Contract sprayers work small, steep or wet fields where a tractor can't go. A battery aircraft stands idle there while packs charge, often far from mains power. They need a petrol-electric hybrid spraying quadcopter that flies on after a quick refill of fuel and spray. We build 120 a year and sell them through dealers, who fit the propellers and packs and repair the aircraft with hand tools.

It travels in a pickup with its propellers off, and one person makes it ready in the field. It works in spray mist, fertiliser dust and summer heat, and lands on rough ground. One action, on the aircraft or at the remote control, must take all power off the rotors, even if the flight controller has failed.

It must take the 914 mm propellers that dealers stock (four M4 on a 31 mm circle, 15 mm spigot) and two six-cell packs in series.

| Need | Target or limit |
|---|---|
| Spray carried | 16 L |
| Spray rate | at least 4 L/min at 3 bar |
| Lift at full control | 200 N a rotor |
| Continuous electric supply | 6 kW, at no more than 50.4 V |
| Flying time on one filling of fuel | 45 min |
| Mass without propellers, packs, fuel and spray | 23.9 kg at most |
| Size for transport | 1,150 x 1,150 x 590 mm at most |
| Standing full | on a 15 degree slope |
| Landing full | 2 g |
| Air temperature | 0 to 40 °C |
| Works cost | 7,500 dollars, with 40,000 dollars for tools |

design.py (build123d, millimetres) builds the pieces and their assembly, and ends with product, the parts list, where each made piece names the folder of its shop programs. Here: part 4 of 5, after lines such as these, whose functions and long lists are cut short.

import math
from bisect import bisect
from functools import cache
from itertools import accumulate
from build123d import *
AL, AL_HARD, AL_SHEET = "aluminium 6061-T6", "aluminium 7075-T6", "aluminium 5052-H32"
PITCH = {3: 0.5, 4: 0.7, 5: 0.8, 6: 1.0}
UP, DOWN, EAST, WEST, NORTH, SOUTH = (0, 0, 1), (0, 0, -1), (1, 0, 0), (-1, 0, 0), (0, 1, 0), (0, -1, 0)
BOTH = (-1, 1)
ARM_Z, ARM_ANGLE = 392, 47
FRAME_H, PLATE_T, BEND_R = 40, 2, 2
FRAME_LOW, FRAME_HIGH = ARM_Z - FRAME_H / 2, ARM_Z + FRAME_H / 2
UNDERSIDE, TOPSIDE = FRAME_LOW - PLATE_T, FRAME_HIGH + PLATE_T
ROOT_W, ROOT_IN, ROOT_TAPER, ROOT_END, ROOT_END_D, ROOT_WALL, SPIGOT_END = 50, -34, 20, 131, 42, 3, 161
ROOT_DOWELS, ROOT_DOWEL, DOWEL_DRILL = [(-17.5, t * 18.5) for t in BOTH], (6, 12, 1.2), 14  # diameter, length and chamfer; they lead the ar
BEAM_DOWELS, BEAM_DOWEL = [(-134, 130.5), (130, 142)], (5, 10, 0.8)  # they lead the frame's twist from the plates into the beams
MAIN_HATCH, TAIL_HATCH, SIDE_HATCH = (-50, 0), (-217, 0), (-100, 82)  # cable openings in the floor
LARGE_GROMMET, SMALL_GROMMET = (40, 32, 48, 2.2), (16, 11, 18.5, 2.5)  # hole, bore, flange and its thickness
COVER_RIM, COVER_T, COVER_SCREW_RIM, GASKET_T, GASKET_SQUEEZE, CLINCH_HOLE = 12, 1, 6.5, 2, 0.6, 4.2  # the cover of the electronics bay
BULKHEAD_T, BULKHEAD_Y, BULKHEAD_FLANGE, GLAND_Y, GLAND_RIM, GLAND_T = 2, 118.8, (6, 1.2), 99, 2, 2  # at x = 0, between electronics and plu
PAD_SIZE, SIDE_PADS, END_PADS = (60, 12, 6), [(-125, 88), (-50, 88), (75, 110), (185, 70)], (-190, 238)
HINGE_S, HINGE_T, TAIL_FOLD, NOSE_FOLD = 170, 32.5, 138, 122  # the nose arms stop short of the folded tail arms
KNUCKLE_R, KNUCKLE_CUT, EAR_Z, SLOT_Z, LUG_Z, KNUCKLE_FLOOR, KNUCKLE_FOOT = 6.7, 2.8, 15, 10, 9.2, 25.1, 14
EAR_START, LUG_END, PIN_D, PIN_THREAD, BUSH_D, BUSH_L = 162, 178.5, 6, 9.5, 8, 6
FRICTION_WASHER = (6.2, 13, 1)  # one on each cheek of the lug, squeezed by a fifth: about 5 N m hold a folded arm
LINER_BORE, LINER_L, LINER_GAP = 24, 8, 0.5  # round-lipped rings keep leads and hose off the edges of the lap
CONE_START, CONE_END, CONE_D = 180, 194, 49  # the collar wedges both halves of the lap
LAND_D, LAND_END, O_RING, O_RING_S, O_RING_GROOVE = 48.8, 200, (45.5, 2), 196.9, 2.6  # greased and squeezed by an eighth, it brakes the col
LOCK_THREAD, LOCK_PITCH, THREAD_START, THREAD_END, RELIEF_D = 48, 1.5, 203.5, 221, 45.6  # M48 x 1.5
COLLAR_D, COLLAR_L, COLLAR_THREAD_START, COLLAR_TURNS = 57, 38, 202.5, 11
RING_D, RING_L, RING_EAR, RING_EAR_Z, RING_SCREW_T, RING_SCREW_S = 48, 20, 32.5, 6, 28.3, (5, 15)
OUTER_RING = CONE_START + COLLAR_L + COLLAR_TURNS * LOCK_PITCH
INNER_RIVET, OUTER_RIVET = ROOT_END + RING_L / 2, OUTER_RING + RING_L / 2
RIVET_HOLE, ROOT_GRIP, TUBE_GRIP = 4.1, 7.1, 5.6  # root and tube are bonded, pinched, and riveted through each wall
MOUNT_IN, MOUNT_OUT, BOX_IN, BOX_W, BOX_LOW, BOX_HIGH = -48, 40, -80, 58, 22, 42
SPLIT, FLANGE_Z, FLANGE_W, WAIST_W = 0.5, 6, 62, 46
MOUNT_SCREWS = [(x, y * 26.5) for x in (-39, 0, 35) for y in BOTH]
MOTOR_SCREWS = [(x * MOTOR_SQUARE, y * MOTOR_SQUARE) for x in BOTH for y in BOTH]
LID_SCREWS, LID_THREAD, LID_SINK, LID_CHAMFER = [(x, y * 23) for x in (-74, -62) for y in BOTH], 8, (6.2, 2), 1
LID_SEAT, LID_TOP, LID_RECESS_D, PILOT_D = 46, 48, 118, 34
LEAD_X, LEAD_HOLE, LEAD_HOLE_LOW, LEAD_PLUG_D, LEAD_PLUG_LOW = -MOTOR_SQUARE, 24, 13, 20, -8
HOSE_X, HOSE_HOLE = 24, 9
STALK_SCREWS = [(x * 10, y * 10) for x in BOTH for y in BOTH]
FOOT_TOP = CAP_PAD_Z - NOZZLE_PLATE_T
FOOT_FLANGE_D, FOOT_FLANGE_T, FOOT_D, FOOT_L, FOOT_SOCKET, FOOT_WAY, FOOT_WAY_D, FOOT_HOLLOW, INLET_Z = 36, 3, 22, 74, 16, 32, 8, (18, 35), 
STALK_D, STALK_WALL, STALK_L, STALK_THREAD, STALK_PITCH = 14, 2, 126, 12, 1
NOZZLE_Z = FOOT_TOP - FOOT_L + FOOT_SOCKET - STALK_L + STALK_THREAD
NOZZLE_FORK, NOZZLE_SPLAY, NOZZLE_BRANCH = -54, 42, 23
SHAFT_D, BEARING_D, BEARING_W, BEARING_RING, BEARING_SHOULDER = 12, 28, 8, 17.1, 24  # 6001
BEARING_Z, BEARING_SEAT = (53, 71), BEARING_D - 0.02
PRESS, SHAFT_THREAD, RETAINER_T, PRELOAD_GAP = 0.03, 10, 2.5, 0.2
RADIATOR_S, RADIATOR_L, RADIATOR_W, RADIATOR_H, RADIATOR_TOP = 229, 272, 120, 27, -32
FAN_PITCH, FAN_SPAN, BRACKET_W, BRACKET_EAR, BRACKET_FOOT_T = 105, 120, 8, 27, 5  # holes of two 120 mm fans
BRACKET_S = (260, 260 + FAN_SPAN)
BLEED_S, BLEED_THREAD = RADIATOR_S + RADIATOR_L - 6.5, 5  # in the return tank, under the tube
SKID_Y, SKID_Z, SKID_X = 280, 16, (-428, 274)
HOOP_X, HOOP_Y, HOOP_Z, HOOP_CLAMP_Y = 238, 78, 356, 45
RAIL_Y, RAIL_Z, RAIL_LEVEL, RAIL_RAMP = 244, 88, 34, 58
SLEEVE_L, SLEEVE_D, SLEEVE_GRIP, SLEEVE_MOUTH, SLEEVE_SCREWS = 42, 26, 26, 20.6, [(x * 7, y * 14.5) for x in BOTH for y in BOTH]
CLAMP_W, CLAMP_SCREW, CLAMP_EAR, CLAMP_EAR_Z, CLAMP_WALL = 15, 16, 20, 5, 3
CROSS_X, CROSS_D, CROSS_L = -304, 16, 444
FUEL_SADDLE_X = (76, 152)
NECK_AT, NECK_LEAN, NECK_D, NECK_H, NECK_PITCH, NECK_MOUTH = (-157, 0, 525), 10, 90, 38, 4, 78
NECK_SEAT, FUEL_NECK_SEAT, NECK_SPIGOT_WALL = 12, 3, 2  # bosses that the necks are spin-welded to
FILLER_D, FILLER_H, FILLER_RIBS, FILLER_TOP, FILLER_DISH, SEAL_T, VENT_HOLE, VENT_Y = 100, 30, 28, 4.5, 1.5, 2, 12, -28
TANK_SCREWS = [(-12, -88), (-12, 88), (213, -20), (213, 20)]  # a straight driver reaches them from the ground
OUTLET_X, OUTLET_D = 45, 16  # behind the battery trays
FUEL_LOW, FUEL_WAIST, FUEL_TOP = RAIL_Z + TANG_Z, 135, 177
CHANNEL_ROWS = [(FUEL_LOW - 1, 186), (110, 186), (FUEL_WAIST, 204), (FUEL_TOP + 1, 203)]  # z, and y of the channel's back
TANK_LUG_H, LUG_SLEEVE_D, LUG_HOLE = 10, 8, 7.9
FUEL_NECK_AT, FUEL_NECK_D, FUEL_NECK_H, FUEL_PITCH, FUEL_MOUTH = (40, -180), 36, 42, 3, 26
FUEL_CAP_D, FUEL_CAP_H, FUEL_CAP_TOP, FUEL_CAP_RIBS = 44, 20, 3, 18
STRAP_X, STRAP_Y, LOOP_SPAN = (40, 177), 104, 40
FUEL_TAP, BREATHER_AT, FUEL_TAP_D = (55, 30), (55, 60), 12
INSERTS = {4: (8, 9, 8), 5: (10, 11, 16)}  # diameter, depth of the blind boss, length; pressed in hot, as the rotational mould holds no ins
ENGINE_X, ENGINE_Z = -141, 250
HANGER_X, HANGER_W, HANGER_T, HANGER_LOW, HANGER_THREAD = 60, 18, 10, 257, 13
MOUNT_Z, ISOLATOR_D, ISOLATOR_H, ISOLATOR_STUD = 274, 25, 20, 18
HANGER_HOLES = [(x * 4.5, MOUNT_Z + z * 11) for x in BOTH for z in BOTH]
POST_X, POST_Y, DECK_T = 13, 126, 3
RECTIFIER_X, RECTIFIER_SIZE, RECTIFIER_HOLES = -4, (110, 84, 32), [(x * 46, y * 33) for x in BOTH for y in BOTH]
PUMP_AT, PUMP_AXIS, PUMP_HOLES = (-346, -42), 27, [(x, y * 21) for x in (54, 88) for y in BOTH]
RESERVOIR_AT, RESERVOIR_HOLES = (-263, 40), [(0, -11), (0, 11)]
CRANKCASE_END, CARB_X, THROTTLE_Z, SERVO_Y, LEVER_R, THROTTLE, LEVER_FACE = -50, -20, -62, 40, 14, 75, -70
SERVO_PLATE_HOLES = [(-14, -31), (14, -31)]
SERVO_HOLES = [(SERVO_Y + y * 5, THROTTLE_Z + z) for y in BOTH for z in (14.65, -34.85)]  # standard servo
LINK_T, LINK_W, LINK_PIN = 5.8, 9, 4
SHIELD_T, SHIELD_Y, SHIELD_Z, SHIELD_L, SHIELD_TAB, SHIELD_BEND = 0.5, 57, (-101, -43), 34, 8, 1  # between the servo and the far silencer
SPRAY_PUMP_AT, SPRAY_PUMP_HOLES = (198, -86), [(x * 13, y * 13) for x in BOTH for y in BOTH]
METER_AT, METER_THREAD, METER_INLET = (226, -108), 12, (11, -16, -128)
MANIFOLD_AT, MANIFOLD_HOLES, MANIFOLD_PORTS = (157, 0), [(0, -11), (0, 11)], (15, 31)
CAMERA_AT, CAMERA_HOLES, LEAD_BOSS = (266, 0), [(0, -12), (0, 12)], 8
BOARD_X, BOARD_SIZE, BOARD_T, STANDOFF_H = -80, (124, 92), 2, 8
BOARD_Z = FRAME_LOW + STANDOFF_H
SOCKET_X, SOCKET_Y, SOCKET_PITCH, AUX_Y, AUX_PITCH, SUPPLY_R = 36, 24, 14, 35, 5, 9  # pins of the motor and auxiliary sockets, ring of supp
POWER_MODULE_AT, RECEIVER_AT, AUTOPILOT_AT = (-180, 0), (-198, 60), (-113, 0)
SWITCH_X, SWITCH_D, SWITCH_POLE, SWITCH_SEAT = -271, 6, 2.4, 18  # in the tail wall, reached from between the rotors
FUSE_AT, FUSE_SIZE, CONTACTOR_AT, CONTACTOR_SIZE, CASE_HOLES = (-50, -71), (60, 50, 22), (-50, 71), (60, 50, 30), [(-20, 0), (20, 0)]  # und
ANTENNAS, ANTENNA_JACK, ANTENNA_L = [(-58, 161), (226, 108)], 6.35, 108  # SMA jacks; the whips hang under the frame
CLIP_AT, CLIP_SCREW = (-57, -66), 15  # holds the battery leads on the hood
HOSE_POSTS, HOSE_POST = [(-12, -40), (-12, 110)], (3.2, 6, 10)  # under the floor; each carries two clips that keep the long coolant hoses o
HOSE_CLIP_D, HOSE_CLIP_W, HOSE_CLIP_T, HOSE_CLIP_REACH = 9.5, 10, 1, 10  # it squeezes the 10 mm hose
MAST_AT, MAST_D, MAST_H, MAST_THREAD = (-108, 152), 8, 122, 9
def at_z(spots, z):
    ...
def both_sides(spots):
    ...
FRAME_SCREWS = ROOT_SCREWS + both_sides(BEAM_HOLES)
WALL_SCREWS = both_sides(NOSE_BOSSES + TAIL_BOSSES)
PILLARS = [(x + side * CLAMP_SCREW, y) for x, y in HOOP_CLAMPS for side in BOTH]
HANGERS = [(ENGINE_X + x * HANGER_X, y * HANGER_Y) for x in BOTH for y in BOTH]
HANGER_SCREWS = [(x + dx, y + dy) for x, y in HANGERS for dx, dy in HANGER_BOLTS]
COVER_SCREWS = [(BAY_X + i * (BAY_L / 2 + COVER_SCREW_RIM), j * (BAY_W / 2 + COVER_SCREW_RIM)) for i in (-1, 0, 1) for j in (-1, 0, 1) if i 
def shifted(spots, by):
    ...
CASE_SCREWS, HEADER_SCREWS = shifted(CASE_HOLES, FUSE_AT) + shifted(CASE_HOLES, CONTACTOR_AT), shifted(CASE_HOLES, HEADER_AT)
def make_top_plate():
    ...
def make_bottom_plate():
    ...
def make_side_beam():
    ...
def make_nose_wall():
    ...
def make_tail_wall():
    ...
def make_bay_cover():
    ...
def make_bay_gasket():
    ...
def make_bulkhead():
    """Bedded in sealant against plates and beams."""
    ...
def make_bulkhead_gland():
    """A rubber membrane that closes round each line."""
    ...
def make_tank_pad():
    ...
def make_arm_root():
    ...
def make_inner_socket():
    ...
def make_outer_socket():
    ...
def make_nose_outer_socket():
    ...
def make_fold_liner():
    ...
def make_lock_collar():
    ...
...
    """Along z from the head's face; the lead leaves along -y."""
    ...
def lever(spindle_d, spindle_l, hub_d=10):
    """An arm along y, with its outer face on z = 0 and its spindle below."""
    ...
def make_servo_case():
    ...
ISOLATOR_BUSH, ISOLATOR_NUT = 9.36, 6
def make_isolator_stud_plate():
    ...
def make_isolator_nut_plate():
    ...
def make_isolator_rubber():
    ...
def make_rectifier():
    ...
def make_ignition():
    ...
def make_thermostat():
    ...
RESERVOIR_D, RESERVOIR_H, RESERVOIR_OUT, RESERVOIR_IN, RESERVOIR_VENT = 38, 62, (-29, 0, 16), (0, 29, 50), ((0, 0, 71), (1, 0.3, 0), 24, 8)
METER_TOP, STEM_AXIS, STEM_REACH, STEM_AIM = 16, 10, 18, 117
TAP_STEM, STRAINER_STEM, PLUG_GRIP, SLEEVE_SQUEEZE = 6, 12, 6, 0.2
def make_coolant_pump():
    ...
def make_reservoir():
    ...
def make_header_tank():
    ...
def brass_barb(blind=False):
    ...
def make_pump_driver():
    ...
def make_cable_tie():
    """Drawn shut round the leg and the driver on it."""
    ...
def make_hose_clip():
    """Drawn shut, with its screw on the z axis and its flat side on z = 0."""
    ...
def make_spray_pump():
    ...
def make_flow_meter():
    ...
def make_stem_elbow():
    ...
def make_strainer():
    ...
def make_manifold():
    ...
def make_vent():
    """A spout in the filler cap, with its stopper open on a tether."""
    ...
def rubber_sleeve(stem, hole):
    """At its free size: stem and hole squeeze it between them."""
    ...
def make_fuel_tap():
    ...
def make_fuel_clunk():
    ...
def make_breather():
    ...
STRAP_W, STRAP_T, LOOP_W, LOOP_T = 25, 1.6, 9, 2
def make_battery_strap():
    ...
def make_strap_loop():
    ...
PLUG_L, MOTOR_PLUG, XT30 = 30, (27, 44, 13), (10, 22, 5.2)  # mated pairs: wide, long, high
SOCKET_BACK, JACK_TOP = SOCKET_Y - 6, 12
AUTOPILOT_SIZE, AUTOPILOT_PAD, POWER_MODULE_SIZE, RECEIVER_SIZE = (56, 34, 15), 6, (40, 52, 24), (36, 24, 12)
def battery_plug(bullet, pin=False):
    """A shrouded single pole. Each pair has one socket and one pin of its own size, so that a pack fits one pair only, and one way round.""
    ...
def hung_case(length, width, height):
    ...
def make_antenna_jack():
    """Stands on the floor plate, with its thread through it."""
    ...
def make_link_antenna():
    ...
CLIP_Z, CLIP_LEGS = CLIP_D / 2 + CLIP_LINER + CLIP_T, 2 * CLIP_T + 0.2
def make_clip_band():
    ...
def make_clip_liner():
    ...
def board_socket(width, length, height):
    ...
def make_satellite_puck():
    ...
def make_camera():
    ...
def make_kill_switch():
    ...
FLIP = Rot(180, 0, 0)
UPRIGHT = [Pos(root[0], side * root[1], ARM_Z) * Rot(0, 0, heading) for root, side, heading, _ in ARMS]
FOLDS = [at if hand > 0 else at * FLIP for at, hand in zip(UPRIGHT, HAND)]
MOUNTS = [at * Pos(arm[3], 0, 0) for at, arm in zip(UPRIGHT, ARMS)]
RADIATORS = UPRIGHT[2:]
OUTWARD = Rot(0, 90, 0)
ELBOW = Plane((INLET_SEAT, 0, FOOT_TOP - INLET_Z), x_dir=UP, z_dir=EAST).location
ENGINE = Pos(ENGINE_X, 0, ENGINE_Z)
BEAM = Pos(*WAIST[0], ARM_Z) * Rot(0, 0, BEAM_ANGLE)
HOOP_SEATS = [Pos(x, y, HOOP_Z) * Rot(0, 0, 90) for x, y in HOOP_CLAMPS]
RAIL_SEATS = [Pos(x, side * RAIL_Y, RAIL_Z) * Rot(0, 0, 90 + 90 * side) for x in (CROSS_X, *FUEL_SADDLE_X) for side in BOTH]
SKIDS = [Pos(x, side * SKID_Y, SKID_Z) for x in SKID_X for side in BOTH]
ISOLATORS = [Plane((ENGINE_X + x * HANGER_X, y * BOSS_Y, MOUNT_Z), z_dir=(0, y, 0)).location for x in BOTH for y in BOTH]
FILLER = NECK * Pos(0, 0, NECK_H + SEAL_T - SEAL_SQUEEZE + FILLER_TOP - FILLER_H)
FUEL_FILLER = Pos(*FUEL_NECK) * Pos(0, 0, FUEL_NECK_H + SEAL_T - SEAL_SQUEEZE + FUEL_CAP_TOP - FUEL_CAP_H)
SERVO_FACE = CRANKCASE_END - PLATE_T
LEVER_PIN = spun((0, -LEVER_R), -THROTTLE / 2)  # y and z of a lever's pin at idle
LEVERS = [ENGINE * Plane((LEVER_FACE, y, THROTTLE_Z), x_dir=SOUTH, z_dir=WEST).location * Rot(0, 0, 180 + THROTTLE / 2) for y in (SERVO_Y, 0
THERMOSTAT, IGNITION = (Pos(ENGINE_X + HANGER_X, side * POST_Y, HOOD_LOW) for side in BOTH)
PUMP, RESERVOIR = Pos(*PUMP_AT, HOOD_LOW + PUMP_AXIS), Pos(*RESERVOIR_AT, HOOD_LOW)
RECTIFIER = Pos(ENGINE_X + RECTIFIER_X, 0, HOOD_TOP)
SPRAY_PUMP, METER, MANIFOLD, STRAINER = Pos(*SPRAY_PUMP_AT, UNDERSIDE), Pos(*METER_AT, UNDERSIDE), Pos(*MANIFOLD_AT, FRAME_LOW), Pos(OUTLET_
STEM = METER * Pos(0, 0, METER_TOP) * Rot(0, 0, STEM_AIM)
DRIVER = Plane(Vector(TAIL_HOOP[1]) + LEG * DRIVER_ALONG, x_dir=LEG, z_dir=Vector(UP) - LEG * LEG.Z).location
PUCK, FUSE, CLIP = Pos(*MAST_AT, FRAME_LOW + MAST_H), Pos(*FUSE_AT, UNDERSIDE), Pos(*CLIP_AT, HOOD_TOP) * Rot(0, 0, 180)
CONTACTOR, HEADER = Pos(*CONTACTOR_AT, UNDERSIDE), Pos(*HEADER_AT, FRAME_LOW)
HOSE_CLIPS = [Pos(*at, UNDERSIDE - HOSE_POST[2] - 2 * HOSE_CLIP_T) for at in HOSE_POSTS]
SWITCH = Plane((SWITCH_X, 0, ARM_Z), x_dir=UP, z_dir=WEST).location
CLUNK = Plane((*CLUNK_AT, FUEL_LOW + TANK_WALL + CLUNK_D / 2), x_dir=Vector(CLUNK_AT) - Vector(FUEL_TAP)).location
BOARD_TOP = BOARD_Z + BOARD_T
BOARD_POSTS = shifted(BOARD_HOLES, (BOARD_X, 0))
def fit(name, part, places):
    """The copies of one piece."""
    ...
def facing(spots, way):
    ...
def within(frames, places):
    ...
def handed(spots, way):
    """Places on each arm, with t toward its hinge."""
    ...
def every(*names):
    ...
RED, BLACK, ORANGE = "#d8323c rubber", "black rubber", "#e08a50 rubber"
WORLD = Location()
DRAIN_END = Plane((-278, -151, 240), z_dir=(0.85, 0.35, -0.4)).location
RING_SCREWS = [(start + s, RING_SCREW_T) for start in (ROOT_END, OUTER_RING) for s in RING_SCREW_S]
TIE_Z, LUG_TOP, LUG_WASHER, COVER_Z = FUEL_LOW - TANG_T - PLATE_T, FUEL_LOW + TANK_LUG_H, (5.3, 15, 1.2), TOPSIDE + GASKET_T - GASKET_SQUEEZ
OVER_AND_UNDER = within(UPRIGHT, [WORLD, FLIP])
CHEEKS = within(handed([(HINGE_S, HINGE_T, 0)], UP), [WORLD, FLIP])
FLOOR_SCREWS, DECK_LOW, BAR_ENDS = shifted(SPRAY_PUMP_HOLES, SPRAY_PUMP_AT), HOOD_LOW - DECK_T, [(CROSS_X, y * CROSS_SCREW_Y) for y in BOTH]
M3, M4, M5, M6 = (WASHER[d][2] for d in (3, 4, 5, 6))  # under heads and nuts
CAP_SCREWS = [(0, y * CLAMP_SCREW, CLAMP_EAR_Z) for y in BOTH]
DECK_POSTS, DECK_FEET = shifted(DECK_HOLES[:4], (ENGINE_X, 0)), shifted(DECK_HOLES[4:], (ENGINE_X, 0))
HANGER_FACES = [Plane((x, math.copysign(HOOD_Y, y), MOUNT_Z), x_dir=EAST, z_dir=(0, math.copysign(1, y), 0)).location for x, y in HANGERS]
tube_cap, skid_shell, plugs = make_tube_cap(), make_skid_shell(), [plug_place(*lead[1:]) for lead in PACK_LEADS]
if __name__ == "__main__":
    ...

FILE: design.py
    assembly = Compound(children=[
        *fit("Bottom plate", make_bottom_plate(), [Pos(0, 0, UNDERSIDE)]),  # Bottom plate
        *fit("Top plate", make_top_plate(), [Pos(0, 0, FRAME_HIGH)]),  # Top plate
        *fit("Side beam", make_side_beam(), [BEAM, Pos(0, 0, 2 * ARM_Z) * FLIP * BEAM]),  # Side beam
        *fit("Nose wall", make_nose_wall(), [Pos(0, 0, FRAME_LOW)]),  # Nose wall
        *fit("Tail wall", make_tail_wall(), [Pos(0, 0, FRAME_LOW)]),  # Tail wall
        *fit("Arm root", make_arm_root(), UPRIGHT),  # Arm root
        *fit("Root dowel", dowel(*ROOT_DOWEL), within(OVER_AND_UNDER, facing(at_z(ROOT_DOWELS, FRAME_H / 2 + PLATE_T + ROOT_DOWEL[2]), DOWN))),  # Root dowel
        *fit("Beam dowel", dowel(*BEAM_DOWEL), [Plane((x, -side * y, z), z_dir=into).location for side in BOTH for x, y in BEAM_DOWELS for z, into in ((TOPSIDE, DOWN), (UNDERSIDE, UP))]),  # Beam dowel
        *fit("Bulkhead", make_bulkhead(), [Pos(0, 0, FRAME_LOW)]),  # Bulkhead
        *fit("Bulkhead gland", make_bulkhead_gland(), [Plane((GLAND_T * (y < 0), 0, FRAME_LOW), x_dir=(0, y, 0), z_dir=(y, 0, 0)).location for y in BOTH]),  # Bulkhead gland
        *fit("Bay gasket", make_bay_gasket(), [Pos(0, 0, TOPSIDE)]),  # Bay gasket
        *fit("Bay cover", make_bay_cover(), [Pos(0, 0, COVER_Z)]),  # Bay cover
        *fit("Cover nut", make_clinch_nut(), facing(at_z(COVER_SCREWS, FRAME_HIGH), DOWN)),  # Cover nut
        *fit("Cover screw", button_screw(3, 8), facing(at_z(COVER_SCREWS, COVER_Z + COVER_T), UP)),  # Cover screw
        *fit("Pillar", standoff(4, FRAME_H, 10), facing(at_z(PILLARS, FRAME_LOW), UP)),  # Pillar
        *fit("Tank spacer", ring(5.3, 10, FRAME_H), facing(at_z(TANK_SCREWS, FRAME_LOW), UP)),  # Tank spacer
        *fit("Floor screw", button_screw(4, 8), facing(at_z(FRAME_SCREWS + shifted(MANIFOLD_HOLES, MANIFOLD_AT), UNDERSIDE), DOWN)),  # Floor screw
        *fit("Deck screw", button_screw(4, 8), facing(at_z(FRAME_SCREWS + PILLARS, TOPSIDE), UP)),  # Deck screw
        *fit("Lower wall screw", make_tapping_screw(), facing(at_z(WALL_SCREWS, UNDERSIDE), DOWN)),  # Lower wall screw
        *fit("Upper wall screw", make_tapping_screw(), facing(at_z(WALL_SCREWS, TOPSIDE), UP)),  # Upper wall screw
        *fit("Main grommet", grommet(*LARGE_GROMMET), [Pos(*MAIN_HATCH, UNDERSIDE)]),  # Main grommet
        *fit("Small grommet", grommet(*SMALL_GROMMET), facing(at_z([TAIL_HATCH, SIDE_HATCH], UNDERSIDE), UP)),  # Small grommet

        *fit("Distribution board", make_distribution_board(), [Pos(BOARD_X, 0, BOARD_Z)]),  # Distribution board
        *fit("Board standoff", standoff(3, STANDOFF_H, STANDOFF_H / 2), facing(at_z(BOARD_POSTS, FRAME_LOW), UP)),  # Board standoff
        *fit("Board screw", button_screw(3, 5), facing(at_z(BOARD_POSTS, BOARD_TOP), UP)),  # Board screw
        *fit("Standoff screw", button_screw(3, 5), facing(at_z(BOARD_POSTS, UNDERSIDE), DOWN)),  # Standoff screw

        *fit("Motor socket", board_socket(*MOTOR_PLUG), [Pos(BOARD_X + x * SOCKET_X, y * SOCKET_BACK, BOARD_TOP) * Rot(0, 0, 90 - 90 * y) for x in BOTH for y in BOTH]),  # Motor socket
        *fit("Auxiliary socket", board_socket(*XT30), [Pos(BOARD_X, y * AUX_Y, BOARD_TOP) * Rot(0, 0, 90 - 90 * y) for y in BOTH]),  # Auxiliary socket
        *fit("Damping pad", case(*AUTOPILOT_SIZE[:2], AUTOPILOT_PAD), [Pos(*AUTOPILOT_AT, BOARD_TOP)]),  # Damping pad
        *fit("Flight controller", case(*AUTOPILOT_SIZE), [Pos(*AUTOPILOT_AT, BOARD_TOP + AUTOPILOT_PAD)]),  # Flight controller
        *fit("Power module", case(*POWER_MODULE_SIZE), [Pos(*POWER_MODULE_AT, FRAME_LOW)]),  # Power module
        *fit("Receiver", case(*RECEIVER_SIZE), [Pos(*RECEIVER_AT, FRAME_LOW)]),  # Receiver
        *fit("Antenna jack", make_antenna_jack(), facing(at_z(ANTENNAS, FRAME_LOW), UP)),  # Antenna jack
        *fit("Link antenna", make_link_antenna(), facing(at_z(ANTENNAS, UNDERSIDE), UP)),  # Link antenna
        *fit("Kill switch", make_kill_switch(), [SWITCH]),  # Kill switch
        *fit("Switch nut", nut(SWITCH_D), [SWITCH]),  # Switch nut
        *fit("Camera", make_camera(), [Pos(*CAMERA_AT, UNDERSIDE)]),  # Camera
        *fit("Camera screw", button_screw(3, 6), facing(at_z(shifted(CAMERA_HOLES, CAMERA_AT), FRAME_LOW), UP)),  # Camera screw
        *fit("Antenna mast", make_antenna_mast(), [Pos(*MAST_AT, FRAME_LOW)]),  # Antenna mast
        *fit("Mast screw", button_screw(4, 8), facing([(*MAST_AT, UNDERSIDE)], DOWN)),  # Mast screw
        *fit("Satellite receiver", make_satellite_puck(), [PUCK]),  # Satellite receiver
        *fit("Pack fuse", hung_case(*FUSE_SIZE), [FUSE]),  # Pack fuse
        *fit("Contactor", hung_case(*CONTACTOR_SIZE), [CONTACTOR]),  # Contactor
        *fit("Fuse screw", button_screw(4, 8), facing(at_z(CASE_SCREWS, FRAME_LOW), UP)),  # Fuse screw
        *fit("Clip band", make_clip_band(), [CLIP]),  # Clip band
        *fit("Clip liner", make_clip_liner(), [CLIP]),  # Clip liner
        *fit("Clip washer", ring(*WASHER[5]), [CLIP * Pos(CLIP_SCREW, 0, CLIP_LEGS)]),  # Clip washer
        *fit("Clip screw", button_screw(5, 12), [CLIP * Pos(CLIP_SCREW, 0, CLIP_LEGS + M5)]),  # Clip screw
        *fit("Clip nut", nut(5, "lock"), [CLIP * Pos(CLIP_SCREW, 0, -PLATE_T) * FLIP]),  # Clip nut
        *fit("Red plug", battery_plug(7), [plugs[0]]),  # Red plug
        *fit("Black plug", battery_plug(6), [plugs[3]]),  # Black plug
        *fit("Red pin plug", battery_plug(6, pin=True), [plugs[2]]),  # Red pin plug
        *fit("Black pin plug", battery_plug(7, pin=True), [plugs[1]]),  # Black pin plug
        *fit("Red start plug", battery_plug(5.5), [plugs[4]]),  # Red start plug
        *fit("Black start plug", battery_plug(5.5, pin=True), [plugs[5]]),  # Black start plug

        *fit("Spray tank", make_spray_tank(), [WORLD]),  # Spray tank
        *fit("Filler neck", make_filler_neck(), [NECK * Pos(0, 0, NECK_SEAT)]),  # Filler neck
        *fit("Tank pad", make_tank_pad(), [Pos(*at, TOPSIDE) for at in both_sides(SIDE_PADS)] + [Pos(x, 0, TOPSIDE) * Rot(0, 0, 90) for x in END_PADS]),  # Tank pad
        *fit("Tank nut", tank_insert(5), facing(at_z(TANK_SCREWS, TOPSIDE), UP)),  # Tank nut
        *fit("Tank screw", cap_screw(5, 55), facing(at_z(TANK_SCREWS, UNDERSIDE), DOWN)),  # Tank screw
        *fit("Filler cap", make_filler_cap(), [FILLER]),  # Filler cap
        *fit("Filler seal", make_filler_seal(), [FILLER * Pos(0, 0, FILLER_H - FILLER_TOP - SEAL_T)]),  # Filler seal
        *fit("Vent", make_vent(), [FILLER * Pos(0, VENT_Y, FILLER_H - FILLER_DISH) * Rot(0, 0, -14)]),  # Vent
        *fit("Strainer", make_strainer(), [STRAINER]),  # Strainer
        *fit("Strainer sleeve", rubber_sleeve(STRAINER_STEM, OUTLET_D), [STRAINER * FLIP]),  # Strainer sleeve
        *fit("Spray pump", make_spray_pump(), [SPRAY_PUMP]),  # Spray pump
        *fit("Spray pump screw", button_screw(4, 8), facing(at_z(FLOOR_SCREWS, FRAME_LOW), UP)),  # Spray pump screw
        *fit("Flow meter", make_flow_meter(), [METER]),  # Flow meter
        *fit("Meter collar", release_collar(8), [METER * Pos(*METER_INLET) * Pos(0, 0, 3) * FLIP]),  # Meter collar
        *fit("Meter nut", nut(METER_THREAD), [METER * Pos(0, 0, PLATE_T)]),  # Meter nut
        *fit("Stem elbow", make_stem_elbow(), [STEM]),  # Stem elbow
        *fit("Manifold", make_manifold(), [MANIFOLD]),  # Manifold

        *fit("Tail hoop", make_tail_hoop(), [WORLD]),  # Tail hoop
        *fit("Nose hoop", make_nose_hoop(), [WORLD]),  # Nose hoop
        *fit("Hoop saddle", make_hoop_saddle(), HOOP_SEATS),  # Hoop saddle
        *fit("Hoop cap", tube_cap, within(HOOP_SEATS, [FLIP])),  # Hoop cap
        *fit("Hoop screw", cap_screw(4, 30), facing(at_z(PILLARS, HOOP_Z - CLAMP_EAR_Z), DOWN)),  # Hoop screw
        *fit("Rail", make_rail(), [WORLD, Pos(sum(SKID_X), 0, 0) * Rot(0, 0, 180)]),  # Rail
        *fit("Upper skid shell", skid_shell, SKIDS),  # Upper skid shell
        *fit("Lower skid shell", skid_shell, within(SKIDS, [FLIP])),  # Lower skid shell
        *fit("Skid screw washer", ring(*WASHER[3]), within(SKIDS, facing(at_z(SLEEVE_SCREWS, CLAMP_EAR_Z), UP))),  # Skid screw washer
        *fit("Skid screw", cap_screw(3, 16), within(SKIDS, facing(at_z(SLEEVE_SCREWS, CLAMP_EAR_Z + M3), UP))),  # Skid screw
        *fit("Skid nut washer", ring(*WASHER[3]), within(SKIDS, facing(at_z(SLEEVE_SCREWS, -CLAMP_EAR_Z), DOWN))),  # Skid nut washer
        *fit("Skid nut", nut(3, "lock"), within(SKIDS, facing(at_z(SLEEVE_SCREWS, -CLAMP_EAR_Z - M3), DOWN))),  # Skid nut
        *fit("Rail saddle", make_rail_saddle(), RAIL_SEATS),  # Rail saddle
        *fit("Rail cap", tube_cap, RAIL_SEATS),  # Rail cap
        *fit("Rail screw", button_screw(4, 16), within(RAIL_SEATS, facing(CAP_SCREWS, UP))),  # Rail screw
        *fit("Cross bar", make_cross_bar(), [Pos(CROSS_X, 0, RAIL_Z)]),  # Cross bar
        *fit("Bar plug", make_bar_plug(), [Pos(*at, RAIL_Z) for at in BAR_ENDS]),  # Bar plug
        *fit("Bar screw", button_screw(4, 22), facing(at_z(BAR_ENDS, RAIL_Z + CROSS_D / 2), UP)),  # Bar screw

        *fit("Fuel tank", make_fuel_tank(), [WORLD]),  # Fuel tank
        *fit("Fuel neck", make_fuel_neck(), [Pos(*FUEL_NECK) * Pos(0, 0, FUEL_NECK_SEAT)]),  # Fuel neck
        *fit("Tank lug", make_tank_lug(), [Pos(x, y * CHANNEL_ROWS[0][1], FUEL_LOW) * Rot(0, 0, 90 - 90 * y) for x in FUEL_SADDLE_X for y in BOTH]),  # Tank lug
        *fit("Lug sleeve", ring(5.3, LUG_SLEEVE_D, TANK_LUG_H), facing(at_z(FUEL_FEET, FUEL_LOW), UP)),  # Lug sleeve
        *fit("Lug washer", ring(*LUG_WASHER), facing(at_z(FUEL_FEET, LUG_TOP), UP)),  # Lug washer
        *fit("Foot nut", nut(5, "dome"), facing(at_z(FUEL_FEET, LUG_TOP + LUG_WASHER[2]), UP)),  # Foot nut
        *fit("Rail tie", make_rail_tie(), [Pos(x, 0, TIE_Z) for x in FUEL_SADDLE_X]),  # Rail tie
        *fit("Foot washer", ring(*WASHER[5]), facing(at_z(FUEL_FEET, TIE_Z), DOWN)),  # Foot washer
        *fit("Foot screw", button_screw(5, 25), facing(at_z(FUEL_FEET, TIE_Z - M5), DOWN)),  # Foot screw
        *fit("Strap nut", tank_insert(4), facing(at_z(STRAP_NUTS, FUEL_TOP), DOWN)),  # Strap nut
        *fit("Battery strap", make_battery_strap(), [Pos(STRAP_X[0], y * STRAP_Y, FUEL_TOP) for y in BOTH]),  # Battery strap
        *fit("Strap loop", make_strap_loop(), [Pos(*at, FUEL_TOP) for at in STRAP_LOOPS]),  # Strap loop
        *fit("Strap screw", button_screw(4, 8), facing(at_z(STRAP_NUTS, FUEL_TOP + LOOP_T), UP)),  # Strap screw
        *fit("Fuel cap", make_fuel_cap(), [FUEL_FILLER]),  # Fuel cap
        *fit("Fuel seal", make_fuel_seal(), [FUEL_FILLER * Pos(0, 0, FUEL_CAP_H - FUEL_CAP_TOP - SEAL_T)]),  # Fuel seal
        *fit("Fuel tap", make_fuel_tap(), [Pos(*FUEL_TAP, FUEL_TOP)]),  # Fuel tap
        *fit("Fuel clunk", make_fuel_clunk(), [CLUNK]),  # Fuel clunk
        *fit("Tap sleeve", rubber_sleeve(TAP_STEM, FUEL_TAP_D), [Pos(*FUEL_TAP, FUEL_TOP)]),  # Tap sleeve
        *fit("Breather", make_breather(), [Pos(*BREATHER_AT, FUEL_TOP)]),  # Breather
        *fit("Breather sleeve", rubber_sleeve(TAP_STEM, FUEL_TAP_D), [Pos(*BREATHER_AT, FUEL_TOP)]),  # Breather sleeve

        *fit("Hanger", make_hanger(), [Pos(*at) for at in HANGERS]),  # Hanger
        *fit("Hanger post", make_hanger_post(), [Pos(*at, FRAME_LOW) for at in HANGERS]),  # Hanger post
        *fit("Hanger screw", cap_screw(4, 55), facing(at_z(HANGER_SCREWS, TOPSIDE), UP)),  # Hanger screw
        *fit("Cradle hood", make_cradle_hood(), [Pos(ENGINE_X, 0, 0)]),  # Cradle hood
        *fit("Hood screw", button_screw(3, 10), within(HANGER_FACES, [Pos(x, z - MOUNT_Z) for x, z in HANGER_HOLES])),  # Hood screw
        *fit("Isolator washer", ring(*WASHER[6]), HANGER_FACES),  # Isolator washer
        *fit("Isolator screw", button_screw(6, 18), within(HANGER_FACES, [Pos(0, 0, M6)])),  # Isolator screw
        *fit("Isolator stud plate", make_isolator_stud_plate(), ISOLATORS),  # Isolator stud plate
        *fit("Isolator rubber", make_isolator_rubber(), ISOLATORS),  # Isolator rubber
        *fit("Isolator nut plate", make_isolator_nut_plate(), ISOLATORS),  # Isolator nut plate
        *fit("Pump deck", make_pump_deck(), [Pos(ENGINE_X, 0, DECK_LOW)]),  # Pump deck
        *fit("Post washer", ring(*WASHER[4]), facing(at_z(DECK_POSTS, DECK_LOW), DOWN)),  # Post washer
        *fit("Post screw", button_screw(4, 10), facing(at_z(DECK_POSTS, DECK_LOW - M4), DOWN)),  # Post screw
        *fit("Post nut", nut(4, "dome"), facing(at_z(shifted(POSTS, (ENGINE_X, 0)), ENGINE_Z), UP)),  # Post nut
        *fit("Pump screw", button_screw(4, 8), facing(at_z(DECK_FEET, DECK_LOW), DOWN)),  # Pump screw
        *fit("Coolant pump", make_coolant_pump(), [PUMP]),  # Coolant pump
        *fit("Reservoir", make_reservoir(), [RESERVOIR]),  # Reservoir
        *fit("Reservoir barb", brass_barb(), [RESERVOIR * Pos(-RESERVOIR_D / 2, 0, RESERVOIR_OUT[2]) * Rot(0, -90, 0)]),  # Reservoir barb
        *fit("Header tank", make_header_tank(), [HEADER]),  # Header tank
        *fit("Header screw", button_screw(4, 8), facing(at_z(HEADER_SCREWS, UNDERSIDE), DOWN)),  # Header screw
        *fit("Hose clip nut", make_clinch_nut(), facing(at_z(HOSE_POSTS, FRAME_LOW), UP)),  # Hose clip nut
        *fit("Hose clip spacer", ring(*HOSE_POST), facing(at_z(HOSE_POSTS, UNDERSIDE), DOWN)),  # Hose clip spacer
        *fit("Hose clip", make_hose_clip(), within(HOSE_CLIPS, [WORLD, FLIP])),  # Hose clip
        *fit("Hose clip washer", ring(*WASHER[3]), within(HOSE_CLIPS, [FLIP * Pos(0, 0, 2 * HOSE_CLIP_T)])),  # Hose clip washer
        *fit("Hose clip screw", button_screw(3, 18), within(HOSE_CLIPS, [FLIP * Pos(0, 0, 2 * HOSE_CLIP_T + M3)])),  # Hose clip screw
        *fit("Coolant plug", brass_barb(blind=True), [DRAIN_END]),  # Coolant plug
        *fit("Thermostat", make_thermostat(), [THERMOSTAT]),  # Thermostat
        *fit("Ignition", make_ignition(), [IGNITION]),  # Ignition
        *fit("Rectifier", make_rectifier(), [RECTIFIER]),  # Rectifier
        *fit("Rectifier screw", button_screw(4, 8), within([RECTIFIER], facing(at_z(RECTIFIER_HOLES, -PLATE_T), DOWN))),  # Rectifier screw
        *fit("Pump driver", make_pump_driver(), [DRIVER]),  # Pump driver
        *fit("Cable tie", make_cable_tie(), [DRIVER * Pos(x * 20, 0, 0) for x in BOTH]),  # Cable tie

        *fit("Crankcase", make_crankcase(), [ENGINE]),  # Crankcase
        *fit("Crankshaft", make_crankshaft(), [ENGINE]),  # Crankshaft
        *fit("Generator stator", make_generator_stator(), [ENGINE]),  # Generator stator
        *fit("Carburettor", make_carburettor(), [ENGINE]),  # Carburettor
        *fit("Air filter", make_air_filter(), [ENGINE * Pos(CARB_X, 0, CARB_LOW)]),  # Air filter
        *fit("Silencer", make_silencer(), [ENGINE * Pos(0, y * SILENCER_AT[0], SILENCER_AT[1]) for y in BOTH]),  # Silencer
        *fit("Plug cap", make_plug_cap(), [ENGINE * Plane((0, y * HEAD_Y[1], 0), x_dir=(-y, 0, 0), z_dir=(0, y, 0)).location for y in BOTH]),  # Plug cap
        *fit("Throttle lever", lever(6, CARB_X + 13 - LEVER_FACE - LEVER_T), LEVERS[1:]),  # Throttle lever
        *fit("Servo plate", make_servo_plate(), [ENGINE * Plane.YZ.offset(SERVO_FACE).location]),  # Servo plate
        *fit("Servo plate screw", button_screw(4, 10), within([ENGINE], facing([(SERVO_FACE, *p) for p in SERVO_PLATE_HOLES], WEST))),  # Servo plate screw
        *fit("Servo", make_servo_case(), [ENGINE * Plane((SERVO_FACE, SERVO_Y, THROTTLE_Z), x_dir=SOUTH, z_dir=WEST).location]),  # Servo
        *fit("Servo horn", lever(5.9, SERVO_FACE - 7.6 - LEVER_FACE - LEVER_T), LEVERS[:1]),  # Servo horn
        *fit("Servo screw", button_screw(3, 10), within([ENGINE], facing([(SERVO_FACE - 2.5, *p) for p in SERVO_HOLES], WEST))),  # Servo screw
        *fit("Heat shield", make_heat_shield(), [ENGINE * Plane.YZ.offset(CRANKCASE_END).location]),  # Heat shield
        *fit("Servo nut", nut(3, "lock"), within([ENGINE], [Plane((CRANKCASE_END + SHIELD_T * (p in SHIELD_HOLES), *p), x_dir=NORTH, z_dir=EAST).location for p in SERVO_HOLES])),  # Servo nut
        *fit("Throttle link", make_throttle_link(), [ENGINE * Plane((LEVER_FACE - 0.1, SERVO_Y / 2 + LEVER_PIN[0], THROTTLE_Z + LEVER_PIN[1]), x_dir=NORTH, z_dir=WEST).location]),  # Throttle link
        *fit("Link pin", shoulder_screw(LINK_PIN, 6, 3, 7, 7, 3), within(LEVERS, [Pos(0, LEVER_R)])),  # Link pin

        *fit("Inner socket", make_inner_socket(), FOLDS),  # Inner socket
        *fit("Nose outer socket", make_nose_outer_socket(), FOLDS[:2]),  # Nose outer socket
        *fit("Outer socket", make_outer_socket(), FOLDS[2:]),  # Outer socket
        *fit("Fold liner", make_fold_liner(), within(UPRIGHT, [Pos(s) * OUTWARD for s in (HINGE_S - LINER_GAP - LINER_L, HINGE_S + LINER_GAP)])),  # Fold liner
        *fit("Clamp ring", make_clamp_ring(), within(FOLDS, [Pos(ROOT_END), Pos(OUTER_RING)])),  # Clamp ring
        *fit("Ring screw", button_screw(3, 18), handed(at_z(RING_SCREWS, RING_EAR_Z), UP)),  # Ring screw
        *fit("Ring nut", nut(3, "lock"), handed(at_z(RING_SCREWS, -RING_EAR_Z), DOWN)),  # Ring nut
        *fit("Root rivet", blind_rivet(ROOT_GRIP), within(OVER_AND_UNDER, [Pos(INNER_RIVET, 0, RING_D / 2)])),  # Root rivet
        *fit("Tube rivet", blind_rivet(TUBE_GRIP), within(OVER_AND_UNDER, [Pos(OUTER_RIVET, 0, RING_D / 2)])),  # Tube rivet
        *fit("Collar O-ring", make_o_ring(), within(UPRIGHT, [Pos(O_RING_S) * OUTWARD])),  # Collar O-ring
        *fit("Lock collar", make_lock_collar(), within(UPRIGHT, [Pos(CONE_START) * OUTWARD])),  # Lock collar
        *fit("Hinge bush", ring(PIN_D + 0.04, BUSH_D + 0.04, BUSH_L), within(CHEEKS, [Pos(0, 0, LUG_Z - BUSH_L)])),  # Hinge bush
        *fit("Friction washer", ring(*FRICTION_WASHER), within(CHEEKS, [Pos(0, 0, LUG_Z)])),  # Friction washer
        *fit("Hinge pin", shoulder_screw(PIN_D, 2 * EAR_Z, 5, PIN_THREAD, 10, 4.5), handed([(HINGE_S, HINGE_T, -EAR_Z)], UP)),  # Hinge pin
        *fit("Hinge washer", ring(*WASHER[5]), handed([(HINGE_S, HINGE_T, -EAR_Z)], DOWN)),  # Hinge washer
        *fit("Hinge nut", nut(5, "lock"), handed([(HINGE_S, HINGE_T, -EAR_Z - M5)], DOWN)),  # Hinge nut
        *fit("Nose tube", make_nose_tube(), UPRIGHT[:2]),  # Nose tube
        *fit("Tail tube", make_tail_tube(), UPRIGHT[2:]),  # Tail tube

        *fit("Controller housing", make_controller_housing(), MOUNTS),  # Controller housing
        *fit("Controller lid", make_controller_lid(), MOUNTS),  # Controller lid
        *fit("Lid screw", button_screw(3, 10), within(MOUNTS, facing(at_z(LID_SCREWS, LID_TOP - LID_SINK[1]), UP))),  # Lid screw
        *fit("Speed controller", make_speed_controller(), MOUNTS),  # Speed controller
        *fit("Controller plug", make_controller_plug(), within(MOUNTS, [Pos(LEAD_X)])),  # Controller plug
        *fit("Phase plug", make_phase_plug(), MOUNTS),  # Phase plug
        *fit("Phase grommet", make_phase_grommet(), MOUNTS),  # Phase grommet
        *fit("Lead sleeve", make_lead_sleeve(), within(MOUNTS, [Pos(LEAD_X)])),  # Lead sleeve
        *fit("Mount cap", make_mount_cap(), MOUNTS),  # Mount cap
        *fit("Mount screw", cap_screw(4, 12), within(MOUNTS, facing(at_z(MOUNT_SCREWS, -FLANGE_Z), DOWN))),  # Mount screw
        *fit("Lamp cover", make_lamp_cover(), within(MOUNTS, [Pos(MOUNT_OUT) * OUTWARD])),  # Lamp cover
        *fit("Position lamp", make_position_lamp(), within(MOUNTS, [Pos(MOUNT_OUT) * OUTWARD])),  # Position lamp

        *fit("Motor base", make_motor_base(), MOUNTS),  # Motor base
        *fit("Motor screw", cap_screw(4, 30), within(MOUNTS, facing(at_z(MOTOR_SCREWS, BOX_LOW), DOWN))),  # Motor screw
        *fit("Stator core", make_stator_core(), MOUNTS),  # Stator core
        *fit("Stator winding", make_stator_winding(), MOUNTS),  # Stator winding
        *fit("Bearing outer ring", ring(BEARING_RING + 0.1, BEARING_D, BEARING_W), within(MOUNTS, [Pos(0, 0, z) for z in BEARING_Z])),  # Bearing outer ring
        *fit("Bearing inner ring", ring(SHAFT_D, BEARING_RING, BEARING_W), within(MOUNTS, [Pos(0, 0, z) for z in BEARING_Z])),  # Bearing inner ring
        *fit("Bearing spacer", make_bearing_spacer(), within(MOUNTS, [Pos(0, 0, BEARING_Z[0] + BEARING_W)])),  # Bearing spacer
        *fit("Motor shaft", make_motor_shaft(), MOUNTS),  # Motor shaft
        *fit("Motor bell", make_motor_bell(), MOUNTS),  # Motor bell
        *fit("Rotor can", make_rotor_can(), MOUNTS),  # Rotor can
        *fit("Magnet ring", make_magnet_ring(), MOUNTS),  # Magnet ring
        *fit("Shaft retainer", make_shaft_retainer(), within(MOUNTS, [Pos(0, 0, BEARING_Z[0] - RETAINER_T)])),  # Shaft retainer
        *fit("Retainer screw", cap_screw(5, 10), within(MOUNTS, [Pos(0, 0, BEARING_Z[0] - RETAINER_T) * FLIP])),  # Retainer screw

        *fit("Nozzle plate", make_nozzle_plate(), within(MOUNTS, [Pos(0, 0, FOOT_TOP)])),  # Nozzle plate

        *fit("Hose bush", make_hose_bush(), within(MOUNTS, [Pos(HOSE_X)])),  # Hose bush
        *fit("Stalk foot", make_stalk_foot(), within(MOUNTS, [Pos(0, 0, FOOT_TOP)])),  # Stalk foot
        *fit("Stalk screw", button_screw(3, 12), within(MOUNTS, facing(at_z(STALK_SCREWS, FOOT_TOP - FOOT_FLANGE_T), DOWN))),  # Stalk screw
        *fit("Stalk tube", make_stalk_tube(), within(MOUNTS, [Pos(0, 0, FOOT_TOP - FOOT_L + FOOT_SOCKET)])),  # Stalk tube
        *fit("Hose elbow", make_hose_elbow(), within(MOUNTS, [ELBOW])),  # Hose elbow
        *fit("Elbow collar", release_collar(6), within(MOUNTS, [ELBOW * Pos(ELBOW_REACH - 2.5, 0, ELBOW_AXIS) * OUTWARD])),  # Elbow collar
        *fit("Nozzle body", make_nozzle_body(), within(MOUNTS, [Pos(0, 0, NOZZLE_Z)])),  # Nozzle body
        *fit("Nozzle seal", make_nozzle_seal(), within(MOUNTS, [Pos(0, 0, NOZZLE_Z - NOZZLE_SOCKET)])),  # Nozzle seal
        *fit("Nozzle cap", make_nozzle_cap(), within(MOUNTS, [Pos(0, 0, NOZZLE_Z + NOZZLE_FORK) * Rot(180 + side * NOZZLE_SPLAY, 0, 0) * Pos(0, 0, NOZZLE_BRANCH) for side in BOTH])),  # Nozzle cap

        *fit("Radiator", make_radiator(), RADIATORS),  # Radiator
        *fit("Bleed screw", make_bleed_screw(), within(RADIATORS, [Pos(BLEED_S, 0, RADIATOR_TOP)])),  # Bleed screw
        *fit("Radiator bracket", make_radiator_bracket(), within(RADIATORS, [Pos(s) for s in BRACKET_S])),  # Radiator bracket
        *fit("Radiator cap", make_radiator_cap(), within(RADIATORS, [Pos(s) for s in BRACKET_S])),  # Radiator cap
        *fit("Radiator screw", button_screw(4, 10), within(RADIATORS, facing(at_z(RADIATOR_HOLES, BRACKET_SEAT), UP))),  # Radiator screw
        *fit("Bracket screw", button_screw(4, 12), within(RADIATORS, facing([(s, t * BRACKET_EAR, CLAMP_EAR_Z) for s in BRACKET_S for t in BOTH], UP))),  # Bracket screw
    ])

    def made(material, finish, *names, **more):
        folder = more.pop("folder", None)
        return {name: {"folder": folder or name.lower().replace(" ", "_"), "material": material, "finish": finish, **more} for name in names}

    def standard(size, *names):
        return {name: {"bought": size, **({} if size.startswith(("BEARING", "ORING")) else {"finish": "stainless steel"})} for name in names}

    def unit(title, parts):
        """A bought unit: for each of its pieces the material, finish, grams and threads."""
        return {name: {"bought": title, "material": material, "finish": finish, "grams": grams, **({"threads": threads} if threads else {})} for name, (material, finish, grams, *threads) in parts.items()}

    def thread(male, d, start, along, length, pitch=None):
        return {"male": male, "d": d, "pitch": pitch or PITCH[d], "from": [round(a, 2) for a in start], "to": [round(a + b * length, 2) for a, b in zip(start, along)]}

    def holes(d, spots, along, depth):
        return [thread(False, d, at, along, depth) for at in spots]

    def put(copies, heading=None, travel=40, **more):
        return {"put": copies, **({"from": list(heading), "travel": travel} if heading else {}), **more}

    def group(name, *steps):
        return {"group": name, "steps": list(steps)}

    def pairs(first, second, how):
        """Joins each copy of one piece to the copy of another that carries it."""
        a, b = every(first), every(second)
        return [[copy, b[k * len(b) // len(a)], how] for k, copy in enumerate(a)]

    CARBON, ANODISED, SILVER, PLASTIC = "#202022 paint", "black anodised", "aluminium", "black plastic"
    ENGINE_UNIT = "petrol engine with motor-generator: water-cooled two-stroke opposed twin, 128 cm3, 9 kW at 8300 rpm, three-phase 7 kW"
    STUDS = [thread(True, 4, (x * POST_X, 0, 0), UP, 6) for x in BOTH]
    pieces = {
        **made(AL_SHEET, CARBON, "Bottom plate", "Top plate", "Cradle hood", "Bay cover"), **made(AL_SHEET, SILVER, "Servo plate", "Nozzle plate", "Rail tie"), **made("stainless steel 304", "stainless steel", "Heat shield"),
        **made(AL, CARBON, "Nose tube", "Tail tube", "Antenna mast", "Cross bar", "Pump deck"), **made(AL, ANODISED, "Side beam", "Stalk foot", "Motor base", "Hoop saddle", "Radiator bracket", "Radiator cap"),
        **made(AL, "#161a22 paint", "Tail hoop", "Nose hoop", "Rail"), **made("aluminium A356", CARBON, "Arm root"), **made(AL_HARD, ANODISED, "Inner socket", "Clamp ring"),
        **made(AL_HARD, ANODISED, "Outer socket", "Nose outer socket", threads=[thread(True, LOCK_THREAD, (THREAD_START, 0, 0), EAST, THREAD_END - THREAD_START, LOCK_PITCH)]),
        **made(AL, ANODISED, "Lock collar", threads=[thread(False, LOCK_THREAD, (0, 0, COLLAR_L), DOWN, COLLAR_L - COLLAR_THREAD_START + CONE_START, LOCK_PITCH)]),
        **made(AL, ANODISED, "Stalk tube", threads=[thread(True, STALK_D, (0, 0, -STALK_L), UP, STALK_THREAD + 1, STALK_PITCH)]),
        **made(AL, SILVER, "Controller housing", "Controller lid", "Mount cap", "Motor bell", "Bearing spacer", "Rail saddle", "Hanger", "Hanger post", "Throttle link", "Bar plug"),
        **made(AL, ANODISED, "Hoop cap", folder="tube_cap"), **made(AL, SILVER, "Rail cap", folder="tube_cap"),
        **made("mild steel S235", "#141414 paint", "Rotor can"), **made("stainless steel 303", "stainless steel", "Motor shaft", "Shaft retainer"), **made("acrylic", "clear", "Lamp cover"),
        **made("PA12", PLASTIC, "Nose wall", "Tail wall", "Phase grommet", "Bulkhead", "Fold liner"), **made("PA6-GF30", PLASTIC, "Upper skid shell", "Lower skid shell", folder="skid_shell"),
        **made("rubber EPDM", BLACK, "Tank pad", "Filler seal", "Nozzle seal", "Bulkhead gland"), **made("rubber NBR", BLACK, "Fuel seal"), **made("foam", "dark grey foam", "Bay gasket"),
        **made("HDPE", "#ff7f50 plastic", "Spray tank"), **made("HDPE", "#ff7f50 plastic", "Filler neck", threads=[thread(True, NECK_D, (0, 0, 0), UP, NECK_H - NECK_SEAT, NECK_PITCH)]),
        **made("HDPE", "#e6e6e6 plastic", "Fuel tank", "Tank lug"), **made("HDPE", "#e6e6e6 plastic", "Fuel neck", threads=[thread(True, FUEL_NECK_D, (0, 0, 0), UP, FUEL_NECK_H - FUEL_NECK_SEAT, FUEL_PITCH)]),
        **made("acetal (POM)", PLASTIC, "Filler cap", threads=[thread(False, NECK_D, (0, 0, 0), UP, FILLER_H - FILLER_TOP - 6, NECK_PITCH)]),
        **made("acetal (POM)", PLASTIC, "Fuel cap", threads=[thread(False, FUEL_NECK_D, (0, 0, 0), UP, FUEL_CAP_H - FUEL_CAP_TOP - 6, FUEL_PITCH)]),
        **made("FR4", "green plastic", "Distribution board"),

        # A machine screw that has no lock nut is set with medium thread locker, and so are the dome nuts.
        **standard("ISO7380 M3x5", "Board screw", "Standoff screw"), **standard("ISO7380 M3x6", "Camera screw"), **standard("ISO7380 M3x8", "Cover screw"), **standard("ISO7380 M3x10", "Hood screw", "Servo screw", "Lid screw"),
        **standard("ISO7380 M3x12", "Stalk screw"), **standard("ISO7380 M3x18", "Ring screw", "Hose clip screw"), **standard("CLINCH M3", "Cover nut", "Hose clip nut"), **standard("ISO2338 6x12", "Root dowel"), **standard("ISO2338 5x10", "Beam dowel"),
        **standard("ISO7380 M4x8", "Floor screw", "Deck screw", "Mast screw", "Spray pump screw", "Fuse screw", "Pump screw", "Rectifier screw", "Header screw", "Strap screw"), **standard("ISO7380 M4x10", "Servo plate screw", "Radiator screw", "Post screw"),
        **standard("ISO7380 M4x12", "Bracket screw"), **standard("ISO7380 M4x16", "Rail screw"), **standard("ISO7380 M4x22", "Bar screw"),
        **standard("ISO7380 M5x12", "Clip screw"), **standard("ISO7380 M5x25", "Foot screw"), **standard("ISO7380 M6x18", "Isolator screw"),
        **standard("ISO4762 M3x16", "Skid screw"), **standard("ISO4762 M4x12", "Mount screw"), **standard("ISO4762 M4x30", "Hoop screw", "Motor screw"), **standard("ISO4762 M4x55", "Hanger screw"),
        **standard("ISO4762 M5x10", "Retainer screw"), **standard("ISO4762 M5x55", "Tank screw"), **standard("TAPPING 2.9x9.5", "Lower wall screw", "Upper wall screw"),
        **standard("ISO10511 M3", "Skid nut", "Servo nut", "Ring nut"), **standard("ISO7040 M5", "Clip nut", "Hinge nut"), **standard("DIN1587 M4", "Post nut"), **standard("DIN1587 M5", "Foot nut"), **standard("ISO4035 M12", "Meter nut"),
        **standard("ISO7089 M3", "Skid screw washer", "Skid nut washer", "Hose clip washer"), **standard("ISO7089 M4", "Post washer"), **standard("ISO7089 M5", "Clip washer", "Hinge washer", "Foot washer"), **standard("DIN137 M6", "Isolator washer"),
        **standard("ISO4035 M6x0.75", "Switch nut"), **standard("ORING 45.5x2", "Collar O-ring"),
        **standard("BEARING 6001", "Bearing outer ring", "Bearing inner ring"),  # 2RS, set with retaining compound; balls and seals are left out

        **unit("hexagon standoff M4 x 40, female-female, 7 across flats, aluminium", {"Pillar": ("aluminium", SILVER, 4, thread(False, 4, (0, 0, 0), UP, 10), thread(False, 4, (0, 0, FRAME_H), DOWN, 10))}),
        **unit("brass board pillar M3 x 8, tapped through", {"Board standoff": ("brass", "brass", 1.4, thread(False, 3, (0, 0, 0), UP, STANDOFF_H))}),
        **unit("round spacer M5 x 40, bore 5.3, outside 10, aluminium", {"Tank spacer": ("aluminium", SILVER, 6)}), **unit("round spacer M5 x 10, bore 5.3, outside 8, aluminium", {"Lug sleeve": ("aluminium", SILVER, 0.8)}),
        **unit("large washer ISO 7093 M5, 5.3 x 15 x 1.2, stainless", {"Lug washer": ("stainless steel", "stainless steel", 1.5)}),
        **unit("barbed heat-set insert for polyethylene M5, 10 x 16, stainless", {"Tank nut": ("stainless steel", "stainless steel", 7.5, thread(False, 5, (0, 0, 0), UP, INSERTS[5][2]))}),
        **unit("barbed heat-set insert for polyethylene M4, 8 x 8, brass", {"Strap nut": ("brass", "brass", 2.6, thread(False, 4, (0, 0, 0), UP, INSERTS[4][2]))}),
        **unit("closed-end blind rivet ISO 15973, 4 x 12.5, aluminium, grip 6.5 to 8", {"Root rivet": ("aluminium", SILVER, 0.9)}),
        **unit("closed-end blind rivet ISO 15973, 4 x 11, aluminium, grip 5 to 6.5", {"Tube rivet": ("aluminium", SILVER, 0.8)}),
        **unit("shoulder screw 6 x 30, M5, 12.9", {"Hinge pin": ("alloy steel 12.9", "blackened steel", 10.6, thread(True, 5, (0, 0, 0), DOWN, PIN_THREAD))}),
        **unit("shoulder screw 4 x 6, M3, 12.9", {"Link pin": ("alloy steel 12.9", "blackened steel", 1.7, thread(True, 3, (0, 0, 0), DOWN, 7))}),
        **unit("wrapped composite bush 6 x 8 x 6", {"Hinge bush": ("bronze", "bronze", 1)}), **unit("polyurethane rubber washer 6.2 x 13 x 1, 90 Shore A", {"Friction washer": ("rubber", BLACK, 0.12)}),
        **unit("rubber grommet for a 40 mm hole, 40 x 32, 2 mm panel", {"Main grommet": ("rubber", BLACK, 7)}), **unit("rubber grommet for a 16 mm hole, 16 x 11, 2 mm panel", {"Small grommet": ("rubber", BLACK, 1.4)}),
        **unit("rubber sleeve grommet for a 24 mm hole, bore 21", {"Lead sleeve": ("rubber", BLACK, 1.7)}), **unit("rubber sleeve grommet for a 9 mm hole, bore 6.4", {"Hose bush": ("rubber", BLACK, 0.6)}),
        **unit("silicone rubber buffer mount 25 x 20 M6, stud 18 mm and tapped hole", {  # silicone bears the heat of the silencers
            "Isolator stud plate": ("zinc steel", "zinc steel", 11.3, thread(True, 6, (0, 0, 0), DOWN, ISOLATOR_STUD)), "Isolator rubber": ("silicone", BLACK, 8.8), "Isolator nut plate": ("zinc steel", "zinc steel", 8.4, thread(False, 6, (0, 0, ISOLATOR_H), DOWN, ISOLATOR_NUT))}),
        **unit("P-clip 14 mm, band 12 wide, rubber-lined steel, M5", {"Clip band": ("zinc steel", "zinc steel", 6.1), "Clip liner": ("rubber", BLACK, 1.4)}),
        **unit("P-clip 9.5 mm, band 10 wide, heat-stabilised nylon, M3", {"Hose clip": ("nylon", PLASTIC, 0.7)}), **unit("round spacer M3 x 10, bore 3.2, outside 6, aluminium", {"Hose clip spacer": ("aluminium", SILVER, 0.5)}),
        **unit("cable tie 4.8 x 200, nylon, 220 N", {"Cable tie": ("nylon", PLASTIC, 1)}), **unit("hook-and-loop battery strap, 25 mm webbing, with two footman loops", {"Battery strap": ("fabric", "black fabric", 12), "Strap loop": ("stainless steel", "blackened steel", 7)}),

        **unit("wound stator 96 x 22, 36 slots, 100 rpm/V, 50 V", {"Stator core": ("electrical steel", "dark grey paint", 390), "Stator winding": ("copper", "copper", 203)}),
        **unit("motor rotor magnet set, 42 poles, N45SH, on its locating ring", {"Magnet ring": ("neodymium", "nickel", 94)}),
        **unit("field-oriented speed controller 120 A, 50.4 V, potted, with a keyed 150 A plug for supply, signal and lamp", {"Speed controller": ("potted board", PLASTIC, 110), "Controller plug": ("pa6", PLASTIC, 18)}),
        **unit("three-pole motor plug, 5 mm pins, 120 A", {"Phase plug": ("pa6", PLASTIC, 9)}), **unit("LED position lamp 5 V 1 W", {"Position lamp": ("aluminium", "white plastic", 4)}),
        **unit("push-fit hose elbow for water, M5 to 6 mm hose, 10 bar", {"Hose elbow": ("pbt", PLASTIC, 6, thread(True, 5, (0, 0, 0), DOWN, 4)), "Elbow collar": ("pom", "#5a78d8 plastic", 0.3)}),
        **unit("twin nozzle body with drip stop and two full-cone nozzles, 0.6 L/min each at 3 bar", {
            "Nozzle body": ("pp", PLASTIC, 30, thread(False, STALK_D, (0, 0, 0), DOWN, STALK_THREAD, STALK_PITCH), *[thread(True, BRANCH_D, Vector(0, 0, NOZZLE_FORK) + Vector(b) * NOZZLE_BRANCH, b, BRANCH_THREAD, 1.5) for b in BRANCHES]),
            "Nozzle cap": ("pom", "#0aa060 plastic", 8, thread(False, BRANCH_D, (0, 0, 0), UP, BRANCH_THREAD, 1.5))}),
        **unit("aluminium radiator 240, 272 x 120 x 27, two 8 mm barbs and a bleed screw", {
            "Radiator": ("aluminium", "#181818 paint", 300, *holes(4, at_z(RADIATOR_HOLES, RADIATOR_TOP), DOWN, 7), thread(False, 5, (BLEED_S, 0, RADIATOR_TOP), DOWN, BLEED_THREAD + 2)),
            "Bleed screw": ("brass", "blackened steel", 2.7, thread(True, 5, (0, 0, 0), DOWN, BLEED_THREAD))}),

        **unit(ENGINE_UNIT, {"Crankcase": ("aluminium", SILVER, 3300, *[thread(False, 6, (x * HANGER_X, y * BOSS_Y, BOSS_Z), (0, -y, 0), ISOLATOR_STUD + 2) for x in BOTH for y in BOTH], *holes(4, [(CRANKCASE_END, *p) for p in SERVO_PLATE_HOLES], EAST, 10)),
                             "Crankshaft": ("steel", "steel", 1500), "Generator stator": ("copper", "copper", 1400), "Carburettor": ("aluminium", SILVER, 220), "Air filter": ("foam", PLASTIC, 50),
                             "Silencer": ("stainless steel", "stainless steel", 330), "Plug cap": ("silicone", BLACK, 30), "Throttle lever": ("brass", "brass", 12, thread(False, 3, (0, LEVER_R, 0), DOWN, LEVER_T))}),
        **unit("hobby servo standard 55 g, metal gears, 1 N m, with aluminium horn", {"Servo": ("pa6, glass-filled", PLASTIC, 54), "Servo horn": ("aluminium", SILVER, 4, thread(False, 3, (0, LEVER_R, 0), DOWN, LEVER_T))}),
        **unit("active rectifier and engine controller, 50 V 140 A", {"Rectifier": ("aluminium", "#b02820 paint", 420, *holes(4, at_z(RECTIFIER_HOLES, 0), UP, 8))}),
        **unit("twin capacitor-discharge ignition 12 V 4 W", {"Ignition": ("aluminium", SILVER, 90, *STUDS)}), **unit("coolant thermostat valve 70 C with bypass", {"Thermostat": ("aluminium", SILVER, 55, *STUDS)}),
        **unit("diaphragm coolant pump 12 V 15 W, brushless", {"Coolant pump": ("pa6", PLASTIC, 290, *holes(4, at_z(PUMP_HOLES, -PUMP_AXIS), UP, 8))}), **unit("pump driver 12 V 5 A, sleeved", {"Pump driver": ("potted board", PLASTIC, 30)}),
        **unit("coolant swirl pot 50 ml with vent stub and brass outlet", {"Reservoir": ("pp", "#e8e8e4 plastic", 30, *holes(4, at_z(RESERVOIR_HOLES, 0), UP, 8)), "Reservoir barb": ("brass", "brass", 5)}),
        **unit("coolant header tank 65 ml with pressure cap 0.5 bar", {"Header tank": ("pp", "#e8e8e4 plastic", 45, *holes(4, at_z(CASE_HOLES, 0), UP, 7))}),
        **unit("brass blanking plug for 6 mm hose", {"Coolant plug": ("brass", "brass", 7)}), **unit("fuel tank elbow with grommet, 3 mm hose", {"Fuel tap": ("pom", PLASTIC, 6), "Tap sleeve": ("rubber NBR", BLACK, 0.7)}),
        **unit("two-way fuel tank breather valve with grommet", {"Breather": ("pom", PLASTIC, 3), "Breather sleeve": ("rubber NBR", BLACK, 0.7)}),
        **unit("weighted felt fuel filter, plugs into 3 mm hose", {"Fuel clunk": ("brass", "brass", 12)}),

        **unit("diaphragm spray pump 50 V 60 W, 5 L/min at 4 bar, with driver", {"Spray pump": ("pa6", PLASTIC, 340, *holes(4, at_z(SPRAY_PUMP_HOLES, 0), DOWN, 8))}),
        **unit("bulkhead flow meter 0.3 to 6 L/min with tap, 8 mm push-in", {"Flow meter": ("pom", PLASTIC, 50, thread(True, METER_THREAD, (0, 0, 0), UP, METER_TOP, 1.75)), "Meter collar": ("pom", "#5a78d8 plastic", 0.3)}),
        **unit("push-in stem elbow 8 mm", {"Stem elbow": ("pbt", PLASTIC, 5)}), **unit("push-in manifold, 8 mm to 4 x 6 mm", {"Manifold": ("pbt", PLASTIC, 25, *holes(4, at_z(MANIFOLD_HOLES, 0), UP, 8))}),
        **unit("tank outlet strainer, 50 mesh, with expanding EPDM bush 16 mm", {"Strainer": ("pp", PLASTIC, 30), "Strainer sleeve": ("rubber EPDM", BLACK, 0.8)}), **unit("tank vent spout with tethered stopper", {"Vent": ("ldpe", "white plastic", 2)}),

        **unit("flight controller with inertial unit and barometer, 5 V 3 W", {"Flight controller": ("aluminium", "dark grey paint", 60)}), **unit("self-adhesive damping foam pad", {"Damping pad": ("foam", "dark grey foam", 2)}),
        **unit("power module 50 V to 12 V 5 A and 5 V 5 A, self-adhesive", {"Power module": ("aluminium", SILVER, 75)}), **unit("radio and video link receiver 5 V 2 W with stop relay, self-adhesive", {"Receiver": ("abs", PLASTIC, 20)}),
        **unit("whip antenna 2.4 GHz with its SMA bulkhead jack", {"Antenna jack": ("brass", "brass", 4, thread(True, ANTENNA_JACK, (0, 0, 0), DOWN, 9, 0.706)), "Link antenna": ("tpe", PLASTIC, 9, thread(False, ANTENNA_JACK, (0, 0, 0), DOWN, 8, 0.706))}),
        **unit("satellite receiver and compass 5 V 0.5 W, with socket for an 8 mm mast", {"Satellite receiver": ("abs", "#f4f0e8 plastic", 35)}),
        **unit("camera 720p 120 deg with 900 lm lamp, 12 V 8 W", {"Camera": ("aluminium", PLASTIC, 50, *holes(3, at_z(CAMERA_HOLES, 0), DOWN, 6))}),
        **unit("toggle switch, double-pole on-off, 28 V 5 A, M6 x 0.75 bush", {"Kill switch": ("pa6", "nickel", 5, thread(True, SWITCH_D, (0, 0, -PLATE_T), UP, 8, 0.75))}),
        **unit("keyed two-pole connector, 6 mm bullets, board socket with its plug, 150 A", {"Motor socket": ("pa6", "yellow plastic", 26)}), **unit("XT30 connector, board socket with its plug, 30 A", {"Auxiliary socket": ("pa6", "yellow plastic", 2.5)}),
